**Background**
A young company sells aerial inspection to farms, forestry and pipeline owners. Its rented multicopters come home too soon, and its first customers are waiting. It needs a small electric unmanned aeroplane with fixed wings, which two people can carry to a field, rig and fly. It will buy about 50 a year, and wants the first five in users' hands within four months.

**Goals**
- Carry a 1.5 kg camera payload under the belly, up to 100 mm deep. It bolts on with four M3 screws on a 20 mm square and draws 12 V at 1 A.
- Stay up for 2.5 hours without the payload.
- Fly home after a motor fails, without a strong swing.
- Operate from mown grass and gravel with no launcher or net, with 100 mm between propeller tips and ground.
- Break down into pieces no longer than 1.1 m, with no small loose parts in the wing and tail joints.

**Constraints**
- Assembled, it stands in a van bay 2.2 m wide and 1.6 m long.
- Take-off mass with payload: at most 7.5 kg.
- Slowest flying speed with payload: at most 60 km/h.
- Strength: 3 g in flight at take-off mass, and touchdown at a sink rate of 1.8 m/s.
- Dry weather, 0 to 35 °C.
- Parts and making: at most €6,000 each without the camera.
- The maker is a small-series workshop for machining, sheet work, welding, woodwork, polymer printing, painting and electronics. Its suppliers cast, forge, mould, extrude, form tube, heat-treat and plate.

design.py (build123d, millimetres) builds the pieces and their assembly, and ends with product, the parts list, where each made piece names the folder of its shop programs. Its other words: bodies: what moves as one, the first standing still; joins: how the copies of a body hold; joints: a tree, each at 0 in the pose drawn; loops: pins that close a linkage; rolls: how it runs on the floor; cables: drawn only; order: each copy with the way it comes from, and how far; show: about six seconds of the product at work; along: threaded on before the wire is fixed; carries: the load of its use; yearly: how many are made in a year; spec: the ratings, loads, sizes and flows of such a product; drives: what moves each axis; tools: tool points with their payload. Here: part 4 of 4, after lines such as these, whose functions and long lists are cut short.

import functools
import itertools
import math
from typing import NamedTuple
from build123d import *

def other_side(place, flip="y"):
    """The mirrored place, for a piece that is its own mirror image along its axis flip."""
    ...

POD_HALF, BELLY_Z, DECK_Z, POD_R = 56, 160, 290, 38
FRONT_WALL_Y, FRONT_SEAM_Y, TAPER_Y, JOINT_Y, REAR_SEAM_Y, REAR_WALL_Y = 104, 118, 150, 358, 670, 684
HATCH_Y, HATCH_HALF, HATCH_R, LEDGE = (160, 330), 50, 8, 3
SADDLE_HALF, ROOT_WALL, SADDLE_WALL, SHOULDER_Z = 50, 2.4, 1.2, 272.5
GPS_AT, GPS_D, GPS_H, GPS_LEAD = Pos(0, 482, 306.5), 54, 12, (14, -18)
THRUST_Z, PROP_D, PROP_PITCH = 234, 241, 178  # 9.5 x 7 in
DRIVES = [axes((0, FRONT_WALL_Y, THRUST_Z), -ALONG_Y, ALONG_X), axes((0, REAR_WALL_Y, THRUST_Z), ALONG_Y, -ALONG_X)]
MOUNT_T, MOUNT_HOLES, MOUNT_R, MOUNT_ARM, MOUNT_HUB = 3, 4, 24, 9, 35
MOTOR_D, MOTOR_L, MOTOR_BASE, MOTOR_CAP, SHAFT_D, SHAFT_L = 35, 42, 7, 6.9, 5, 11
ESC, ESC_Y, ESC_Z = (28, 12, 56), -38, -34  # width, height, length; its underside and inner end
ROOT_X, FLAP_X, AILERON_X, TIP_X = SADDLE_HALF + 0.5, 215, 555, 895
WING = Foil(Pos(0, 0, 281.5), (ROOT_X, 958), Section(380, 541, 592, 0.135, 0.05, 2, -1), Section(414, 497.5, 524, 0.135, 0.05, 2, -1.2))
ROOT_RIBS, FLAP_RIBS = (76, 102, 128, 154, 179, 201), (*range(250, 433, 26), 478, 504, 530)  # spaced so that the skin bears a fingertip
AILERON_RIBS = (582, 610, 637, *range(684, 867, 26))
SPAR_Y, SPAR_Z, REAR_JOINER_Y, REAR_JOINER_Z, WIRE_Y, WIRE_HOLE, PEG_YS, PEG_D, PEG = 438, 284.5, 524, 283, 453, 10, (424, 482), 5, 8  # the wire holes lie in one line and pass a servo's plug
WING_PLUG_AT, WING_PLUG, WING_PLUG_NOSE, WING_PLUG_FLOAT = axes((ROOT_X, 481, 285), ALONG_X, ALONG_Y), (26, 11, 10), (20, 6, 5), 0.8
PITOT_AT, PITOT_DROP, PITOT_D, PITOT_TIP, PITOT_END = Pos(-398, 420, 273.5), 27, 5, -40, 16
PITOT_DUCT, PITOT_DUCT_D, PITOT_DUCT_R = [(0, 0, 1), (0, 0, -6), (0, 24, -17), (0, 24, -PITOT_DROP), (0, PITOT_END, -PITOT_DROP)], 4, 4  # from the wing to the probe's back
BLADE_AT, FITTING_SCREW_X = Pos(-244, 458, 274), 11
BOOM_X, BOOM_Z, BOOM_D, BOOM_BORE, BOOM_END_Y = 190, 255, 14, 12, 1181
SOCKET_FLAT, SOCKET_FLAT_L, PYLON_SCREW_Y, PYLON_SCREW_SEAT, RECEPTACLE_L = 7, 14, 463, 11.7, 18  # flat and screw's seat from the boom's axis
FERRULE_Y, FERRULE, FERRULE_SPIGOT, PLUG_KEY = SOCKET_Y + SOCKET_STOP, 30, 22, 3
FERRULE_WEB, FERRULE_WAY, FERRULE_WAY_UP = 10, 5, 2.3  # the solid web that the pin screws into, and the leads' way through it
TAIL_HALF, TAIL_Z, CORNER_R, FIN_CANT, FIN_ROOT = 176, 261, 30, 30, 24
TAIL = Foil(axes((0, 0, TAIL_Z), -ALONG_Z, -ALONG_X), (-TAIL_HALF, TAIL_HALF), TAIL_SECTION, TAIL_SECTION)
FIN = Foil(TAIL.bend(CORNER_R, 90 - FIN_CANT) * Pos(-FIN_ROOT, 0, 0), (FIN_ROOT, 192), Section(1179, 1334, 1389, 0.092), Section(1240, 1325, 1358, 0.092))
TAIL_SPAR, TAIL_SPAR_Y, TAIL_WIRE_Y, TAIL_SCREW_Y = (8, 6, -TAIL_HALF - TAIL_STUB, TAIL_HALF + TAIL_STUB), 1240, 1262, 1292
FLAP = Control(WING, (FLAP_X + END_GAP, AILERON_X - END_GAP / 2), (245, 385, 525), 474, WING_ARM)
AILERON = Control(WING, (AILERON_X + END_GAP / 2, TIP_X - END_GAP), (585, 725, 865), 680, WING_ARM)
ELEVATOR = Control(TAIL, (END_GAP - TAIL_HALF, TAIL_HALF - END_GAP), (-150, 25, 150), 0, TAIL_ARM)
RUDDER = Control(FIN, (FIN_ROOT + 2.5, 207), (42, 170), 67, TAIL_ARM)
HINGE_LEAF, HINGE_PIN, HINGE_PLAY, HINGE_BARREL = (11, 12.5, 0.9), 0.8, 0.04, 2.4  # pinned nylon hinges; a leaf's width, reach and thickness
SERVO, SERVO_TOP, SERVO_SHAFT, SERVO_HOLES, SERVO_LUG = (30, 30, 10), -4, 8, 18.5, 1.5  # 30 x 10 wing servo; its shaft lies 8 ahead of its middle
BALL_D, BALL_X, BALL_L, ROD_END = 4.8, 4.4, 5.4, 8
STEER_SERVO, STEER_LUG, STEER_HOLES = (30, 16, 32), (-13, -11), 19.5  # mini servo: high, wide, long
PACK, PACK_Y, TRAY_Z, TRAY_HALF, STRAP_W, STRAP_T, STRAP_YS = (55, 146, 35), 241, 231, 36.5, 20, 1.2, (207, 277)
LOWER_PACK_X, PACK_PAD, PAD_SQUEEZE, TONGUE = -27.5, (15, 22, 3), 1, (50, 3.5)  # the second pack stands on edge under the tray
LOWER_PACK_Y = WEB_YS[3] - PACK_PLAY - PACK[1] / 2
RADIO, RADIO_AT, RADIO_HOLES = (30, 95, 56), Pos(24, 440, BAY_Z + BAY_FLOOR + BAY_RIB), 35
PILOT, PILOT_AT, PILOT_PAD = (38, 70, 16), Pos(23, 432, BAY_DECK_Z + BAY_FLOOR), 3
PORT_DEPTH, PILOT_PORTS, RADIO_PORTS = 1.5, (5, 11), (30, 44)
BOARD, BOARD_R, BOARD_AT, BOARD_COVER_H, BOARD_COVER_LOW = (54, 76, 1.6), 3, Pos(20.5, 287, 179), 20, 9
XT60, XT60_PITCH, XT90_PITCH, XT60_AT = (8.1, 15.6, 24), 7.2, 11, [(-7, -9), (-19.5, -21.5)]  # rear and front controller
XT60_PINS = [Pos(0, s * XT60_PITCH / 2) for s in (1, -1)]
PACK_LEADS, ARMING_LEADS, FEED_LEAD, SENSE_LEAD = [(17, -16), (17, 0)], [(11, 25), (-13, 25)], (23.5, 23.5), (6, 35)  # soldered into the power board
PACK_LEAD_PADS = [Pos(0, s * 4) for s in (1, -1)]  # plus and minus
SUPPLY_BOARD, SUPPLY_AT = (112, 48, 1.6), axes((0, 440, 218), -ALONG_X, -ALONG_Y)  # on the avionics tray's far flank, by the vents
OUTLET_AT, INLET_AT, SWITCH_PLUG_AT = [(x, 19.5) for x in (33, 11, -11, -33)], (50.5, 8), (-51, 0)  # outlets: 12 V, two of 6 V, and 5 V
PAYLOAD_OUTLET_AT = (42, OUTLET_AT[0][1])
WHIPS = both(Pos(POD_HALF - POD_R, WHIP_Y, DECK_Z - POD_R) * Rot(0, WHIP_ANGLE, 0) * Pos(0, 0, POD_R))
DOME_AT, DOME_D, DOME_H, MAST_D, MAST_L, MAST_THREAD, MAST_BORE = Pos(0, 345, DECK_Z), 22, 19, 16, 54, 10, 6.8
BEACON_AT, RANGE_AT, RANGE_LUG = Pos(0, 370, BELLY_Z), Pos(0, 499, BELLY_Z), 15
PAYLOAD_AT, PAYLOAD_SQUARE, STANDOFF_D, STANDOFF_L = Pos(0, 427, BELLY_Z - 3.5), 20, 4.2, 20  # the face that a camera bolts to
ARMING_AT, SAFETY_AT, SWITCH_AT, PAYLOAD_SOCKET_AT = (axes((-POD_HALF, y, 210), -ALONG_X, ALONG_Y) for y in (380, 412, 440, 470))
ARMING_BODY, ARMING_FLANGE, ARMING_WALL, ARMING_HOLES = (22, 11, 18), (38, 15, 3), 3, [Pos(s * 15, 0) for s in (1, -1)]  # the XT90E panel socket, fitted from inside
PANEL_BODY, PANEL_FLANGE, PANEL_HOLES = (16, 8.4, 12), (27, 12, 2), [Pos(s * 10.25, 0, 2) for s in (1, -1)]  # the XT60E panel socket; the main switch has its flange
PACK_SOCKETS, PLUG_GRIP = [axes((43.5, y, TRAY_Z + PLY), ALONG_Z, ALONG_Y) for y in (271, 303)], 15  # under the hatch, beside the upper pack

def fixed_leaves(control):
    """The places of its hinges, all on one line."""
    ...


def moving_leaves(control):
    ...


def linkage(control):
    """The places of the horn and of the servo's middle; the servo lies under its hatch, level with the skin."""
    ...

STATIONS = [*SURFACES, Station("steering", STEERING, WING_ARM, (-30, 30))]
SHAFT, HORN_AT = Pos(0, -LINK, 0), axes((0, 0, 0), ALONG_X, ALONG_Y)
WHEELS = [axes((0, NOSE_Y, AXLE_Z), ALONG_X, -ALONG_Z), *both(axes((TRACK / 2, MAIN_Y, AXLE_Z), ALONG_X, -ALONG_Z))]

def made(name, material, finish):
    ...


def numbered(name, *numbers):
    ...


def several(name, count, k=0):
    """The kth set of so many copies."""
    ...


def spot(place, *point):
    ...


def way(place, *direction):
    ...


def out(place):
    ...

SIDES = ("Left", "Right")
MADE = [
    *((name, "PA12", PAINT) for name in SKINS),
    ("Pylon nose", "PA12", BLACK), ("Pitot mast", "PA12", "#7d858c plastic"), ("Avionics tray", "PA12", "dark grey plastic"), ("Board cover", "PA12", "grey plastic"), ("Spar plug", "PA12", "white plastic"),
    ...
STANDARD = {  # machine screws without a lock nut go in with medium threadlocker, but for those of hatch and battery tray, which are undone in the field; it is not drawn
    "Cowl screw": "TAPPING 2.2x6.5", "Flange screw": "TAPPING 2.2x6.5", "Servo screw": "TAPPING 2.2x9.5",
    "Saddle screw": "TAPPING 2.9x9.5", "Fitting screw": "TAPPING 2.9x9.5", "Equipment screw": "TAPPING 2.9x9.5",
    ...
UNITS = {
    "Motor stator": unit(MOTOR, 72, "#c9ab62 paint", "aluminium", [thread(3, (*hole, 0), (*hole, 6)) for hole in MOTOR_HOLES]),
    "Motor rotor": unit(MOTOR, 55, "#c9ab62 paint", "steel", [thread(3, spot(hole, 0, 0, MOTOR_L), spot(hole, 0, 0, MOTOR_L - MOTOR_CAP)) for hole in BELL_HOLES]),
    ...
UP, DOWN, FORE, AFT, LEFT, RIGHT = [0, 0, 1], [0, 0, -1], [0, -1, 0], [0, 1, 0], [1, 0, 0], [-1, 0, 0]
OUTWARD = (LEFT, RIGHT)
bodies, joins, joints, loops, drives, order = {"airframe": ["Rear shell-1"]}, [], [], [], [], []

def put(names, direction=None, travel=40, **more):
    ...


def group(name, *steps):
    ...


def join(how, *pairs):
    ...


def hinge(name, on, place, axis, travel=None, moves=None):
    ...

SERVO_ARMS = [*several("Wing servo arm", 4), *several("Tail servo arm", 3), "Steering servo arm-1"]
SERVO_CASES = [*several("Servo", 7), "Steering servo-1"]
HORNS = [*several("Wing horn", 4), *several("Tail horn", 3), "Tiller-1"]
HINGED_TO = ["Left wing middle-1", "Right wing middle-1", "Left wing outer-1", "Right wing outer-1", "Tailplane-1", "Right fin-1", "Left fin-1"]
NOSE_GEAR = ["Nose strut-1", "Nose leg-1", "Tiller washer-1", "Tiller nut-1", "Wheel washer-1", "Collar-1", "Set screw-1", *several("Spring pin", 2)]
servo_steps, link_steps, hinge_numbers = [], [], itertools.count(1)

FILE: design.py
for k, s in enumerate(STATIONS):
    balls, sockets, screws, nuts = (several(name, 2, k) for name in ("Link ball", "Link socket", "Link screw", "Pushrod nut"))
    (arm_eye, horn_eye), rod, surface = s.eyes(BALL_X), f"Pushrod-{k + 1}", s.name.capitalize() + "-1"
    along, between = out(horn_eye), way(arm_eye, 1, 0, 0)
    axis = [-v for v in along] if s.mirrored else along
    bodies[s.name] = [HORNS[k], balls[1], screws[1], *([surface] if s.control else NOSE_GEAR)]
    bodies[s.name + " arm"], bodies[s.name + " rod"] = [SERVO_ARMS[k], balls[0], screws[0]], [rod, *nuts, *sockets]
    hinge(s.name, "airframe", s.at(), axis, s.travel)
    hinge(s.name + " arm", "airframe", s.at(SHAFT), axis)
    hinge(s.name + " rod", s.name + " arm", arm_eye, axis)  # both ends are ball joints, which only turn in the linkage's plane
    loops.append({"between": [s.name + " rod", s.name], "at": spot(horn_eye, 0, 0, 0), "axis": axis})
    rated, peak, speed = (0.2, 0.55, 400) if s.control else (0.25, 0.7, 300)  # a servo bears about a third of its stall torque continuously
    drives.append({"joint": s.name, "by": [SERVO_CASES[k], SERVO_ARMS[k]], "rated": rated, "peak": peak, "speed": speed})
    pushrod = group(s.name + " pushrod", put(rod), *(put(names, toward, 12) for n, toward in enumerate(([-v for v in between], between)) for names in (nuts[n], [balls[n], sockets[n]])))
    if s.control:
        normal, slots = out(s.servo()), s.leaves(moving_leaves)
        hinges = [[f"{half} hinge leaf-{n}" for half in ("Fixed", "Moving")] for _, n in zip(slots, hinge_numbers)]
        host = HINGED_TO[k]
        bodies[s.name] += [moving for _, moving in hinges]
        join("glue", (HORNS[k], surface), *(pair for leaves in hinges for pair in zip(leaves, (host, surface))))
        hinged = group(f"hinged {s.name}", put(surface), *(put(leaves, way(at, 0, -1, 0), 25) for leaves, at in zip(hinges, slots)))
        servo_steps.append([put([SERVO_CASES[k], SERVO_ARMS[k]], normal, 30), put(f"Servo hatch-{k + 1}", normal, 20), put(several("Servo screw", 2, k), normal, 20),
                            put(hinged, path=[way(s.leaves(fixed_leaves)[0], 0, HINGE_LEAF[1], 0), [0, 25, 0]])])
        link_steps.append([put(HORNS[k], out(s.at()), 20), put(pushrod, along, 12), put(screws, along, 15)])
    else:
        steering_steps = [put([SERVO_CASES[k], SERVO_ARMS[k]], UP, 120), put(numbered("Servo screw", 15, 16, 17, 18), UP, 100), put(pushrod, UP, 90), put(screws, UP, 80)]

# ---------------------------------------------------------------- Pod, frame and landing gear
join("glue", ("Front shell-1", "Rear shell-1"), *((name, "Front shell-1") for name in ("Former-1", "Nose plate-1", *several("Cradle pad", 2))), *((pad, "Battery tray-1") for pad in several("Pack pad", 2)),
     *((wall, other) for wall in several("Box wall", 2) for other in ("Gear plate-1", *several("Box side", 2))), *((nut, "Gear plate-1") for nut in several("Gear nut", 4)),
     *((name, "Rear shell-1") for name in ("Gear plate-1", *several("Box side", 2))))
join("glue", *((name, "Front shell-1") for name in ("Control receiver-1", "Chin camera-1", *several("Stub antenna", 2))),  # by tape or neutral silicone, which let go for a change
     *((name, "Rear shell-1") for name in ("Beacon-1", "Safety switch-1", "Payload socket-1")), ("Satellite receiver-1", "Saddle-1"),
     ("Autopilot pad-1", "Avionics tray-1"), ("Autopilot-1", "Autopilot pad-1"), ("Buzzer-1", "Avionics tray-1"))
for host, inserts in (("Front shell-1", numbered("Insert", 1, 6, 7)), ("Tailplane-1", several("Tail insert", 2)), ("Rear shell-1", numbered("Insert", 2, 3, 4, 5))):
    join("press", *((name, host) for name in inserts))  # heat-set in their standard holes of 4; the knurls, 4.6 across, that melt into the walls are left off
join("press", *((pin, host) for pin in several("Spring pin", 2) for host in ("Nose strut-1", "Nose leg-1")), ("Joiner pin-1", "Rear joiner-1"))
join("press", *((name, "Payload plate-1") for name in several("Payload standoff", 4)))  # self-clinching; their heads, which sink flush into the plate's top, and their undercuts are left off
join("press", ("Arming plug-1", "Arming socket-1"), *zip(several("Pack plug", 2), several("Pack socket", 2)))  # held by their sprung contacts, and pulled out by hand
join("solder", *((name, "Power board-1") for name in several("Power plug", 2)), ("Wheel washer-1", "Nose leg-1"))
join("tie", *((strap, name) for strap in several("Strap", 2) for name in ("Battery-1", "Battery tray-1")), ("Lifting strap-1", "Battery-2"))  # drawn tight and closed by hook and loop
board = group("power module", put("Power board-1"), put(several("Power plug", 2), UP, 10), put("Board cover-1", UP))
box = group("centre box", put("Gear plate-1"), put(several("Gear nut", 4), UP, 10), put(several("Box wall", 2), UP, 15), put("Box side-1", LEFT, 10), put("Box side-2", RIGHT, 10))
nose_leg = group("nose leg", put("Nose leg-1"), put("Wheel washer-1", LEFT, 50), put("Nose strut-1", UP, 30), put(several("Spring pin", 2), RIGHT, 12))
avionics = group("avionics", put("Avionics tray-1"), put("Data link-1", AFT, 110), put(several("Data link screw", 2), DOWN, 15), put(["Autopilot pad-1", "Buzzer-1"], UP, 10), put("Autopilot-1", UP, 10),
                 put("Supply board-1", RIGHT, 10), put(several("Equipment screw", 4, 2), RIGHT, 15))
payload_mount = group("payload mount", put("Payload plate-1"), put(several("Payload standoff", 4), UP, 25))
order += [
    put("Front shell-1"), put(numbered("Insert", 1, 6, 7), UP, 70), put("Former-1", AFT), put("Nose plate-1", UP, 130), put(several("Cradle pad", 2), path=[[6, -3, 0], [0, 0, 120]]),
    put("Control receiver-1", path=[[0, 0, 12], [0, 60, 0], [0, 0, 60]]), put("Chin camera-1", FORE, 50), *(put(f"Stub antenna-{k + 1}", out(at), 10) for k, at in enumerate(WHIPS)),
    put("Antenna mast-1", AFT), put("Dome antenna-1", UP, 15), put("Rear shell-1", AFT, 20),
    *(step for k in (0, 1) for step in (put(f"Link antenna-{k + 1}", OUTWARD[k], 15), put(f"Antenna nut-{k + 1}", path=[[10 * (2 * k - 1), 0, 0], [0, -50, 0], [20 * (2 * k - 1), 0, 0], [0, 0, 120]]))),
    put(box, UP, 150), put("Main bow-1", DOWN, 20), put(several("Bow screw", 4), DOWN, 25),
    put("Nose block-1", DOWN, 60), put(several("Block screw", 4), UP, 150), put(nose_leg, DOWN, 80), put("Tiller-1", UP, 90), put("Tiller washer-1", UP, 80), put("Tiller nut-1", UP, 80),
    *steering_steps,
    *(step for k in (0, 1) for step in (put(f"Main axle-{k + 1}", OUTWARD[k], 20), put(f"Axle nut-{k + 1}", OUTWARD[1 - k], 15))),
]
for k, (name, at) in enumerate(zip(("nose wheel", "left wheel", "right wheel"), WHEELS)):
    bodies[name] = [f"Wheel hub-{k + 1}", f"Tyre-{k + 1}"]
    hinge(name, "airframe" if k else "steering", at, LEFT)
    order += [put(bodies[name], out(at), 50), put(f"Collar-{k + 1}", out(at), 20), put(f"Set screw-{k + 1}", DOWN, 6)]

# ---------------------------------------------------------------- Propeller drives
propeller_steps = []
for k, (end, name, shell) in enumerate((("Front", "Nose propeller", "Front shell-1"), ("Rear", "Rear propeller", "Rear shell-1"))):
    one = lambda piece: f"{piece}-{k + 1}"
    wall, outward, inward = f"{end} firewall-1", out(DRIVES[k]), way(DRIVES[k], 0, 0, -1)
    turning = [*map(one, ("Motor rotor", "Propeller adapter", "Propeller washer", "Propeller nut", "Spinner")), f"{name}-1", *several("Adapter screw", 4, k), *several("Spinner screw", 2, k)]
    bodies[name.lower()] = turning
    hinge(name.lower(), "airframe", DRIVES[k] * Pos(0, 0, MOTOR_L / 2), FORE)
    drives.append({"joint": name.lower(), "by": [one("Motor stator"), one("Motor rotor")], "rated": 0.35, "peak": 0.45, "speed": 60000})
    join("glue", (wall, shell), *((name, wall) for name in (one("Controller shelf"), *several("Firewall nut", 4, k))))
    join("tie", (one("Cable tie"), one("Motor controller")), (one("Cable tie"), one("Controller shelf")))
    bulkhead = group(f"{end.lower()} bulkhead", put(wall), put(several("Firewall nut", 4, k), inward, 10), put(one("Controller shelf"), inward))
    motor = group(f"{end.lower()} motor", put([one("Motor stator"), one("Motor rotor")]), put(one("Motor mount"), inward, 10), put(several("Motor screw", 4, k), inward, 12))
    order += [put(bulkhead, outward, 50), put(one("Motor controller"), outward, 60), put(one("Cable tie"), in_place="tied"),
              put(motor, outward), put(several("Mount screw", 4, k), outward, 60), put(one("Propeller adapter"), outward, 20),
              put(several("Adapter screw", 4, k), outward, 45), put(f"{end} cowl-1", outward, 110),
              *(put(numbered("Cowl screw", 4 * k + n + 1, 4 * k + n + 3), OUTWARD[n], 10) for n in (0, 1))]
    propeller_steps += [put(f"{name}-1", outward), put(one("Propeller washer"), outward), put(one("Propeller nut"), outward), put(one("Spinner"), outward, 50),
                        put(several("Spinner screw", 2, k), outward)]

# ---------------------------------------------------------------- Equipment
order += [
    put(["Beacon-1", "Rangefinder-1"], DOWN, 25), put(numbered("Equipment screw", 13, 14), DOWN, 20), put(numbered("Insert", 2, 3, 4, 5), UP, 150),
    put(several("Damper", 4), UP, 150), put(payload_mount, UP, 160), put(several("Payload screw", 4), UP, 140),
    put(avionics, path=[[0, 0, 3], [-4, 0, 0], [0, 0, 137]]), put(several("Equipment screw", 4), UP, 140),
    put(["Main switch-1", "Safety switch-1", "Payload socket-1"], RIGHT, 25), put(several("Flange screw", 2, 4), RIGHT, 10),
    put(board, path=[[0, 0, 13], [-14, 3.5, 0], [0, 0, 43], [-6, -30, 0], [0, 0, 70]]), put(several("Equipment screw", 4, 1), UP, 130),
    put(several("Pack socket", 2), path=[[-14, 0, 0], [0, 0, 80]]), put(numbered("Flange screw", 11, 12, 13, 14), UP, 70),
    put("Arming socket-1", path=[[20, 0, 0], [0, 0, 110]]), put(several("Arming screw", 2), RIGHT, 10),
    *(step for k in (0, 1) for step in (put(f"Wing socket-{k + 1}", OUTWARD[k], 15), put(several("Flange screw", 2, k + 2), OUTWARD[k], 15))),
    put(group("keyed joiner", put("Rear joiner-1"), put("Joiner pin-1", AFT, 20)), LEFT, 400), put("Main joiner-1", LEFT, 400),
]
join("glue", ("Rear joiner-1", "Rear shell-1"))

# ---------------------------------------------------------------- Wings, booms and tail
for k, side in enumerate(SIDES):
    one = lambda piece: f"{piece}-{k + 1}"
    root, middle, outer, tip = (f"{side} {part}-1" for part in ("wing root", "wing middle", "wing outer", "winglet"))
    outward, inward = OUTWARD[k], OUTWARD[1 - k]
    # The skin's lengths are bonded to each other over the waxed spar, and to the spar only at the root rib, from outside
    join("glue", (root, middle), (middle, outer), (outer, tip), (one("Inner spar"), root),
         (one("Joiner pad"), one("Spar plug")), (one("Spar plug"), one("Inner spar")), (one("Outer spar"), one("Inner spar")), (one("Tip spar"), one("Outer spar")),
         (one("Wing lock bush"), root), (one("Boom lock bush"), root),
         (one("Boom socket"), root), (one("Boom plug"), one("Boom ferrule")), (one("Boom ferrule"), one("Boom")), (one("Boom"), f"{side} fin-1"))
    fittings = [put(["Pitot mast-1", "Blade antenna-1"], DOWN, 15), put("Pitot probe-1", FORE, 20), put(several("Fitting screw", 4), DOWN, 15)] if k else []
    plug = group(f"{side.lower()} spar plug", put(one("Spar plug")), put(one("Joiner pad"), inward, 10))
    # The leads are drawn through the finished wing from its root; receptacle and plug go in last, and come out again
    wing = group(f"{side.lower()} wing", put(root), put(one("Boom socket"), AFT, 125),
                 put(one("Inner spar"), outward, 180), put(plug, outward, 140), put(one("Outer spar"), outward, 130), put(middle, outward, 400),
                 put(one("Tip spar"), outward, 70), put(outer, outward, 370), put(tip, outward, 20),
                 *servo_steps[k], *servo_steps[k + 2], *link_steps[k], *link_steps[k + 2], *fittings,
                 put(one("Boom receptacle"), FORE, 25), put(one("Pylon nose"), path=[[0, -11, 0], [0, 0, -30]]), put(one("Pylon screw"), DOWN, 15),
                 put(one("Wing plug"), inward, 15), put(several("Flange screw", 2, k), inward, 15))
    boom = group(f"{side.lower()} boom", put(one("Boom ferrule")), put(one("Boom"), AFT, 30), put(one("Boom plug"), FORE, 15))
    # Each bush is bonded while its screw draws it onto its waxed seat, so that it lines up ever after
    order += [put(wing, outward, 270), put(one("Wing lock bush"), DOWN, 15), put(one("Lock washer"), DOWN, 10), put(one("Wing lock screw"), DOWN, 25),
              put(boom, AFT, 120), put(one("Boom lock bush"), DOWN, 15), put(f"Lock washer-{k + 3}", DOWN, 10), put(one("Boom pin"), DOWN, 25)]
join("glue", ("Pitot probe-1", "Pitot mast-1"))
join("glue", ("Tail spar-1", "Tailplane-1"))  # at the middle rib only, through the servo's opening; the skin slides on the rest
fins = [group(f"{side.lower()} fin", put(f"{side} fin-1"), *servo_steps[6 - k], *link_steps[6 - k]) for k, side in enumerate(SIDES)]
tail = group("tail", put("Tailplane-1"), put("Tail spar-1", LEFT, 380), put("Tail insert-1", RIGHT, 10), put("Tail insert-2", LEFT, 10), *servo_steps[4], *link_steps[4],
             *(step for k in (0, 1) for step in (put(fins[k], OUTWARD[k], 20), put(f"Tail screw-{2 - k}", OUTWARD[k], 40))))
saddle = group("saddle", put("Saddle-1"), put("Satellite receiver-1", UP, 20))
# The tail is bonded onto the booms while they are pinned in their sockets, so that pins and plugs line up ever after
order += [put(tail, AFT, 80), put(saddle, UP, 60), *(put(numbered("Saddle screw", k + 1, k + 3), OUTWARD[k], 12) for k in (0, 1))]

# ---------------------------------------------------------------- Before each flight: packs, hatch, propellers and, last, the arming plug
upper_pack = group("upper pack", put("Battery tray-1"), put(several("Pack pad", 2), DOWN, 10), put("Battery-1", UP, 10), put(several("Strap", 2), in_place="threaded"))
lower_pack = group("lower pack", put("Battery-2"), put("Lifting strap-1", in_place="tied"))
order += [
    put(lower_pack, UP, 130), put(upper_pack, path=[[0, TONGUE[1], 0], [0, 0, 12], [0, -TONGUE[1], 0], [0, 0, 70]]), put(several("Battery tray screw", 2), UP, 70),
    put(several("Pack plug", 2), path=[[0, 0, 10], [-6, 0, 0], [0, 0, 55]]), put("Battery hatch-1", path=[[0, 9, 0], [0, 0, 40]], turn={"at": [0, HATCH_Y[0], DECK_Z], "axis": LEFT, "angle": 8}), put("Hatch screw-1", UP, 10),
    *propeller_steps, put("Arming plug-1", RIGHT, 15),
]

# ---------------------------------------------------------------- Cables
# 14.8 V, 9.5 A in the cruise and 88 A at the peak: two packs in parallel, each through its own 60 A plug under the hatch, to the power board.
# All of it passes the shunts there, so the autopilot, which reads current and voltage, counts motors, servos, avionics and payload alike.
# Motor rail, through the 90 A anti-spark arming plug, which cuts both drives. Each controller has its own 50 A fuse and 60 A plug for its 40 A,
# three phases to its motor, and a signal lead from the autopilot.
# Avionics feed, 8 A at most, from between the shunts and the arming plug through its own 15 A fuse, to the supply board.
# Each of the five converters there has a fuse before it, and one sized to its outlet behind it.
# The main switch stops all five by grounding their enable line, so that a broken switch or lead leaves them running.
# 12 V, 0.75 A, fused at 2 A: the data link, and through it the chin camera.
# 12 V, 1.25 A, fused at 2 A: the payload's socket, on a converter and a lead of its own; only its signals come from the data link.
# 6 V, twice 4.8 A, each fused at 5 A: the autopilot's two servo rails, each for four servos of 1.2 A at stall: left wing, left rudder and elevator; right wing, right rudder and steering.
# 5 V, 1.5 A, fused at 2 A: the autopilot, and from it the receivers, modem, pitot, rangefinder, beacon, buzzer and safety switch.
# One loom goes to each wing's socket
# Each lead has a keyed plug at its unit; those plugs are left off, and looms and data leads are drawn with three cores at most
ARMING_WIRE, MAIN_WIRE, MOTOR_WIRE, COAX, THIN, CABLE_BEND = 4.6, 4, 3.5, 2, 1.2, 3.1
SIGNAL, SUPPLY, SERVO_SUPPLY, LOOM = (1, "brown", "red", "orange"), (1.4, "black", "red"), (2, "black", "red"), (1.8, "black", "red", "yellow")  # the size of a core, and the colours
cables = []


def lead(kind, *corners):
    """Cores side by side along straight runs between the corners, joined by bends of three diameters' radius."""
    (d, *colours), points = kind, [Vector(corner) for corner in corners]
    runs = [(b - a).normalized() for a, b in zip(points, points[1:])]
    spread = 0.51 * d / math.sin(math.pi / len(colours)) if len(colours) > 1 else 0
    for k, colour in enumerate(colours):
        aside = Plane(points[0], z_dir=runs[0]).x_dir.rotate(Axis((0, 0, 0), runs[0]), 360 * k / len(colours)) * spread
        through = [(points[0] + aside, runs[0])]
        for corner, before, after in zip(points[1:], runs, runs[1:]):
            angle = before.get_angle(after)
            reach = max((CABLE_BEND * d + spread) * math.tan(math.radians(angle) / 2), 1)
            through.append((corner - before * reach + aside, before))
            aside = aside.rotate(Axis((0, 0, 0), before.cross(after)), angle)
            through.append((corner + after * reach + aside, after))
        through.append((points[-1] + aside, runs[-1]))
        cables.append({"d": d, "finish": f"{colour} rubber", "through": [["airframe", [round(v, 2) for v in at], [round(v, 4) for v in run]] for at, run in through]})


def riser(place, *onward):
    """The corners of a lead that leaves a pad or plug upward, as far as the height of the first of the others."""
    x, y, z = place
    return (x, y, z), (x, y, onward[0][2]), *onward


ESC_MIDDLE, ESC_ENDS = THRUST_Z + ESC_Y + ESC[1] / 2, (FRONT_WALL_Y - ESC_Z, REAR_WALL_Y + ESC_Z)
UPPER_END, LOWER_END = (y + PACK[1] / 2 for y in (PACK_Y, LOWER_PACK_Y))
for s, pin, pole, arming, pack_wire, motor_wire in zip((1, -1), XT60_PINS, PACK_LEAD_PADS, ARMING_LEADS, ((MAIN_WIRE, "red"), (MAIN_WIRE, "black")), ((MOTOR_WIRE, "red"), (MOTOR_WIRE, "blue"))):
    upper, lower = (spot(at, s * XT60_PITCH / 2, 0, PANEL_FLANGE[2] + PLUG_GRIP) for at in PACK_SOCKETS)
    x, far, back = 14.2 + 2.2 * s, 342.5 - 2.3 * s, LOWER_PACK_X + 2.2 * s
    lead(pack_wire, *riser(upper, (x, upper[1], 277), (x, 328, 277), (x, 328, 250), (x, UPPER_END, 250)))
    lead(pack_wire, *riser(lower, (34, far, 266.5 - 2.3 * s), (34, far, 222.5), (back, far, 222.5), (back, LOWER_END, 222.5)))
    for at, socket in zip(PACK_LEADS, PACK_SOCKETS):
        pad, (x, y, z) = spot(BOARD_AT * pole, *at, BOARD[2]), spot(socket, s * XT60_PITCH / 2, 0, -PANEL_BODY[2])
        lead(pack_wire, pad, (*pad[:2], 202), (x, y, z - 5.5), (x, y, z))
    pad, (x, y, z), cross, aside = spot(BOARD_AT, *arming, BOARD[2]), spot(ARMING_AT, s * XT90_PITCH / 2, 0, -ARMING_BODY[2]), 345.5 + 2.8 * s, -20.5 + 2.8 * s
    lead((ARMING_WIRE, "red"), *riser(pad, (pad[0], cross, z), (aside, cross, z), (aside, y, z), (x, y, z)))
    (rear, front), arch, aside = (spot(BOARD_AT * pin, *at, BOARD[2] + XT60[2]) for at in XT60_AT), 218 + 2 * s, 29 + 2 * s
    lead(motor_wire, *riser(front, (aside, front[1], arch), (aside, 242, 206), (aside, 215, 182), (aside, 196, 182), (8 + 2.6 * s, 152, ESC_MIDDLE), (8 + 2.6 * s, ESC_ENDS[0], ESC_MIDDLE)))
    arch = 218 - 2 * s
    lead(motor_wire, *riser(rear, (43, 328, arch), (43, 342, arch), (50, 364, arch), (50, 420, 190 - 2 * s), (50, 596, 190 - 2 * s), (2 - 3 * s, 634, ESC_MIDDLE - 2 * s), (2 - 3 * s, ESC_ENDS[1], ESC_MIDDLE - 2 * s)))
for drive in DRIVES:
    for nest, colour in ((-3.6, "red"), (0, "green"), (3.6, "yellow")):
        y, low, high = spot(drive, 0, 0, MOUNT_T + MOTOR_BASE / 2)[1], ESC_MIDDLE - nest, THRUST_Z + nest
        lead((MOTOR_WIRE, colour), (ESC[0] / 2, y, low), (34 + nest, y, low), (34 + nest, y, high), (math.sqrt(MOTOR_D**2 / 4 - nest**2), y, high))

PORT_Y, AFT_PORT_Y = (PILOT_AT.position.Y + s * (PILOT[1] / 2 - PORT_DEPTH) for s in (-1, 1))

LOW_PORT, HIGH_PORT, PILOT_TOP = (PILOT_AT.position.Z + PILOT_PAD + z for z in (*PILOT_PORTS, PILOT[2]))
RADIO_Y, (RADIO_IN, RADIO_OUT) = RADIO_AT.position.Y - RADIO[1] / 2 + PORT_DEPTH, (RADIO_AT.position.Z + z for z in RADIO_PORTS)
inlet, switch_plug, twelve, *sixes, five = (spot(SUPPLY_AT, *at, SUPPLY_BOARD[2]) for at in (INLET_AT, SWITCH_PLUG_AT, *OUTLET_AT))
feed, sense = (spot(BOARD_AT, *at, BOARD[2]) for at in (FEED_LEAD, SENSE_LEAD))
lead(SERVO_SUPPLY, *riser(feed, (40, 335, 205), (40, 358, 202), (-33, 358, 202), (-33, 358, inlet[2]), (-33, *inlet[1:]), inlet))
lead(SIGNAL, *riser(sense, (sense[0], 350, 193), (31, 366, 193), (31, 366, LOW_PORT), (31, PORT_Y, LOW_PORT)))
lead(SUPPLY, twelve, (-20, *twelve[1:]), (-20, 379.5, twelve[2]), (-20, 379.5, 223), (23.5, 379.5, 223), (23.5, 386, RADIO_IN), (23.5, RADIO_Y, RADIO_IN))
payload_outlet, payload_pins = spot(SUPPLY_AT, *PAYLOAD_OUTLET_AT, SUPPLY_BOARD[2]), spot(PAYLOAD_SOCKET_AT, -2.8, 0, -RECEPTACLE_L)
lead(SUPPLY, payload_outlet, (-16, *payload_outlet[1:]), (-16, payload_outlet[1], payload_pins[2]), (-16, *payload_pins[1:]), payload_pins)
for kind, outlet, y in ((SERVO_SUPPLY, sixes[0], 422), (SERVO_SUPPLY, sixes[1], 452), (SUPPLY, five, 461)):
    lead(kind, outlet, (-28, *outlet[1:]), (-28, outlet[1], 274), (12, y, 274), (12, y, PILOT_TOP))
lead((1, "black", "red"), spot(SWITCH_AT, 0, 0, -PANEL_BODY[2]), spot(SWITCH_AT, 0, 0, -32), (-24, *switch_plug[1:]), switch_plug)
DUCT_Z = 175  # signal leads run aft under the power board
for lane, start, x, climb, y, z in (
    (13, [(STEER_SERVO[1] / 2, 215, 185), (13, 215, 185), (13, 230, DUCT_Z)], 12, 383, PORT_Y, LOW_PORT),  # steering servo
    (17, [(-6, ESC_ENDS[0], ESC_MIDDLE), (-6, 150, ESC_MIDDLE), (-6, 150, 181), (17, 162, DUCT_Z)], 15, 383, PORT_Y, LOW_PORT),  # front controller
    (21, [(0, 148.5, 238), (0, 157, 238), (30, 157, 238), (30, 157, 184), (21, 174, DUCT_Z)], 25, 376, PORT_Y, LOW_PORT),  # control receiver
    (25, [(0, 147, 159.5), (0, 157, 169.5), (25, 158, 170), (25, 180, DUCT_Z)], 28, 383, RADIO_Y, RADIO_IN),  # chin camera
):
    lead(SIGNAL, *start, (lane, 342, DUCT_Z), (x, 360, 190), (x, climb, 190), (x, climb, z), (x, y, z))
lead(SIGNAL, spot(BEACON_AT, 0, 0, 6), spot(BEACON_AT, 0, 0, 15), (9, 361, 175), (9, 361, 190), (9, 383, 190), (9, 383, LOW_PORT), (9, PORT_Y, LOW_PORT))
lead(SIGNAL, (34, AFT_PORT_Y, HIGH_PORT), (34, 490, HIGH_PORT), (44, 505, 263), (44, 600, 263), (10, 638, ESC_MIDDLE), (10, ESC_ENDS[1], ESC_MIDDLE))
lead(SIGNAL, (20.5, RADIO_Y, RADIO_OUT), (20.5, 384, RADIO_OUT), (20.5, 384, LOW_PORT), (20.5, PORT_Y, LOW_PORT))
lead(SIGNAL, (17.5, RADIO_Y, RADIO_IN), (17.5, 386.5, RADIO_IN), (4, 386.5, RADIO_IN), (4, 379.5, 212), (4, 379.5, 191), (-29, 379.5, 191), (-29, PAYLOAD_SOCKET_AT.position.Y, 191),
     spot(PAYLOAD_SOCKET_AT, 0, 0, -27), spot(PAYLOAD_SOCKET_AT, 0, 0, -RECEPTACLE_L))
lead(SIGNAL, spot(SAFETY_AT, 0, 0, -10), spot(SAFETY_AT, 0, 0, -20), (-36, 482, LOW_PORT), (9, 482, LOW_PORT), (9, AFT_PORT_Y, LOW_PORT))
lead(SIGNAL, spot(DOME_AT, 0, 0, -9), spot(DOME_AT, 0, 0, -61), (0, 369, 229), (34, 369, 229), (34, 369, LOW_PORT), (34, PORT_Y, LOW_PORT))
lead((1, "black", "red"), (30.5, AFT_PORT_Y, 253.8), (30.5, 474, 253.8))
lead(SIGNAL, spot(GPS_AT, *GPS_LEAD, 0), spot(GPS_AT, *GPS_LEAD, -14), (23, 455, 278), (23, 455, PILOT_TOP))
lead(SIGNAL, spot(RANGE_AT, 0, 0, 0), spot(RANGE_AT, 0, 0, 14), (15, 511, 176), (15, 511, LOW_PORT), (15, AFT_PORT_Y, LOW_PORT))
lead((COAX, "yellow"), (32, 385.5, 203.5), (32, 378, 203.5), (45.5, 378, 200), (45.5, 500, 197), (42, 520, 204), (42, 546, 204), (49, 546, 204))
lead((COAX, "yellow"), (18, 385.5, 203.5), (18, 372, 203.5), (-20, 372, 196), (-20, 480, 196), (-42, 505, 204), (-42, 546, 204), (-49, 546, 204))
_, LOOM_Y, LOOM_Z = WING_PLUG_AT.position
for s, whip, port in zip((1, -1), WHIPS, (23, 12)):
    lead((THIN, "black"), spot(whip, 0, 0, -5), spot(whip, 0, 0, -15), (14 * s, 142, 268), (14 * s, 142, 260))
    lead(LOOM, (port, AFT_PORT_Y, HIGH_PORT), (port, LOOM_Y, HIGH_PORT), (port, LOOM_Y, LOOM_Z), (s * (SADDLE_HALF - WING_PLUG[2]), LOOM_Y, LOOM_Z))


def in_wing(x, y, up=0):
    return WING.point(x, y).position + (0, 0, up)


def wing_lead(s, lane, *onward):
    """From the wing's plug forward in the first bay, and straight through the root's ribs, in one of five lanes of their holes."""
    aft, up = 2.2 * math.cos(lane * math.tau / 5), 2.2 * math.sin(lane * math.tau / 5)
    start = [(ROOT_X + WING_PLUG[2], LOOM_Y + aft, LOOM_Z + up), (68 + aft, LOOM_Y + aft, LOOM_Z + up), in_wing(68 + aft, WIRE_Y + aft, up), in_wing(174, WIRE_Y + aft, up)]
    points = [Vector(p) if len(tuple(p)) == 3 else in_wing(p[0], p[1] + aft, up) for p in (*start, *onward)]
    lead(SIGNAL, *((s * p.X, p.Y, p.Z) for p in points))


def in_tail(foil, x, y):
    return foil.point(x, y).position


for s in (1, -1):
    for lane, control, rib in ((1, FLAP, FLAP_RIBS[7]), (2, AILERON, AILERON_RIBS[2])):
        end = (linkage(control)[1] * Pos(-SERVO[0] / 2, 0, -2)).position
        wing_lead(s, lane, (rib - 21, WIRE_Y), (rib - 5, end.Y, end.Z), end)
for s, lane, x in ((1, 3, BOOM_X - 1.3), (1, 4, BOOM_X + 1.3), (-1, 3, BOOM_X - 1.3)):  # two rudders and the elevator
    wing_lead(s, lane, (x, WIRE_Y), (x, WIRE_Y, BOOM_Z), (x, FERRULE_Y - RECEPTACLE_L, BOOM_Z))
wing_lead(-1, 0, (222, WIRE_Y), in_wing(240, 483, 2), in_wing(398, 478), (398, 455, 293.8), (398, 420, 293.3), *(spot(other_side(PITOT_AT, "x"), *corner) for corner in PITOT_DUCT[1:]))
wing_lead(-1, 4, (225, WIRE_Y), (244, 458, 286), spot(other_side(BLADE_AT), 0, 0, 0))
for s, aside, up, control in ((1, -1.2, 3.6, RUDDER), (-1, -1.2, 3.6, RUDDER), (1, 1.2, -3.6, ELEVATOR)):  # side by side through the ferrule's web
    way_in = [(aside - BOOM_X, y, BOOM_Z + FERRULE_WAY_UP) for y in (FERRULE_Y + 8, FERRULE_Y + FERRULE + FERRULE_SPIGOT)]
    servo, boom = linkage(control)[1], [*way_in, *((-BOOM_X, y, BOOM_Z + up) for y in (600, BOOM_END_Y + 5))]
    end, before = ((servo * Pos(-11.5, y, -3)).position for y in (-SERVO[1] / 2, -SERVO[1]))
    if control is RUDDER:
        points = [*map(Vector, boom), Vector(-BOOM_X - 1, 1228, 261), Vector(-BOOM_X - 4, 1243, 268), in_tail(FIN, FIN_ROOT - 9, TAIL_WIRE_Y), before, end]
        lead(SIGNAL, *((-s * p.X, p.Y, p.Z) for p in points))
    else:
        lead(SIGNAL, *((-x, y, z) for x, y, z in boom), (BOOM_X, 1225, 257), (BOOM_X + 0.5, 1238, 262), (BOOM_X + 0.5, 1250, 263), (BOOM_X - 2, TAIL_WIRE_Y, 266), in_tail(TAIL, 5 - TAIL_HALF, TAIL_WIRE_Y), before, end)

product = {
    "name": "Phoenix twin-boom drone",
    "yearly": 50,
    "pieces": {**{name: entry for piece in MADE for name, entry in made(*piece).items()}, **{name: {"bought": size} for name, size in STANDARD.items()}, **UNITS},
    "bodies": bodies, "joins": joins, "joints": joints, "loops": loops, "drives": drives, "cables": cables, "order": order,
    "rolls": {"along": FORE, "wheels": [["nose wheel", "Tyre-1"], ["left wheel", "Tyre-2"], ["right wheel", "Tyre-3"]]},
    "tools": [{"on": "Payload plate-1", "at": spot(PAYLOAD_AT, 0, 0, 0), "payload_kg": 1.5}],
    "carries": [{"on": ["Payload plate-1"], "newtons": 15}],
    "show": [
        {"move": {"left aileron": 20, "right aileron": -15, "elevator": -20, "left rudder": 25, "right rudder": -25, "steering": 30}, "seconds": 0.8},
        {"move": {"left aileron": -15, "right aileron": 20, "elevator": 20, "left rudder": -25, "right rudder": 25, "steering": -30}, "seconds": 1.1},
        {"move": {"left aileron": 0, "right aileron": 0, "elevator": 0, "left rudder": 0, "right rudder": 0, "steering": 0, "left flap": -30, "right flap": -30}, "seconds": 0.8},
        {"move": {"nose propeller": 1080, "rear propeller": -1080, "left flap": -15, "right flap": -15}, "seconds": 1.2, "steady": True},
        {"move": {"nose propeller": 4320, "rear propeller": -4320, "roll": 700, "elevator": -15}, "seconds": 2.2, "steady": True},
    ],
    "spec": {
        "size": [2000, 1390, None],
        "grams": 5000, "volts": 14.8,
        "watts": 140,  # in the cruise without a payload: 117 for the motors, 16 for the electronics, 7 for servos and converters
        "run_hours": 2.5,
        "mates": [["Payload plate-1", f"holes {PAYLOAD_SQUARE}"]],
        "loads": [*({"on": f"{side} wing middle-1", "newtons": 128, "way": UP, "at": [s * 460, SPAR_Y, SPAR_Z]} for side, s in zip(SIDES, (1, -1))),  # 4 g at 6.5 kg
                  *({"on": f"Main axle-{k}", "newtons": 420, "way": UP, "at": spot(WHEELS[k], 0, 0, 0)} for k in (1, 2)),  # a landing at 2 m/s; the bow yields at 620
                  {"on": "Payload plate-1", "newtons": 194, "way": DOWN, "at": spot(PAYLOAD_AT, 0, 0, 0)}],
    },
}
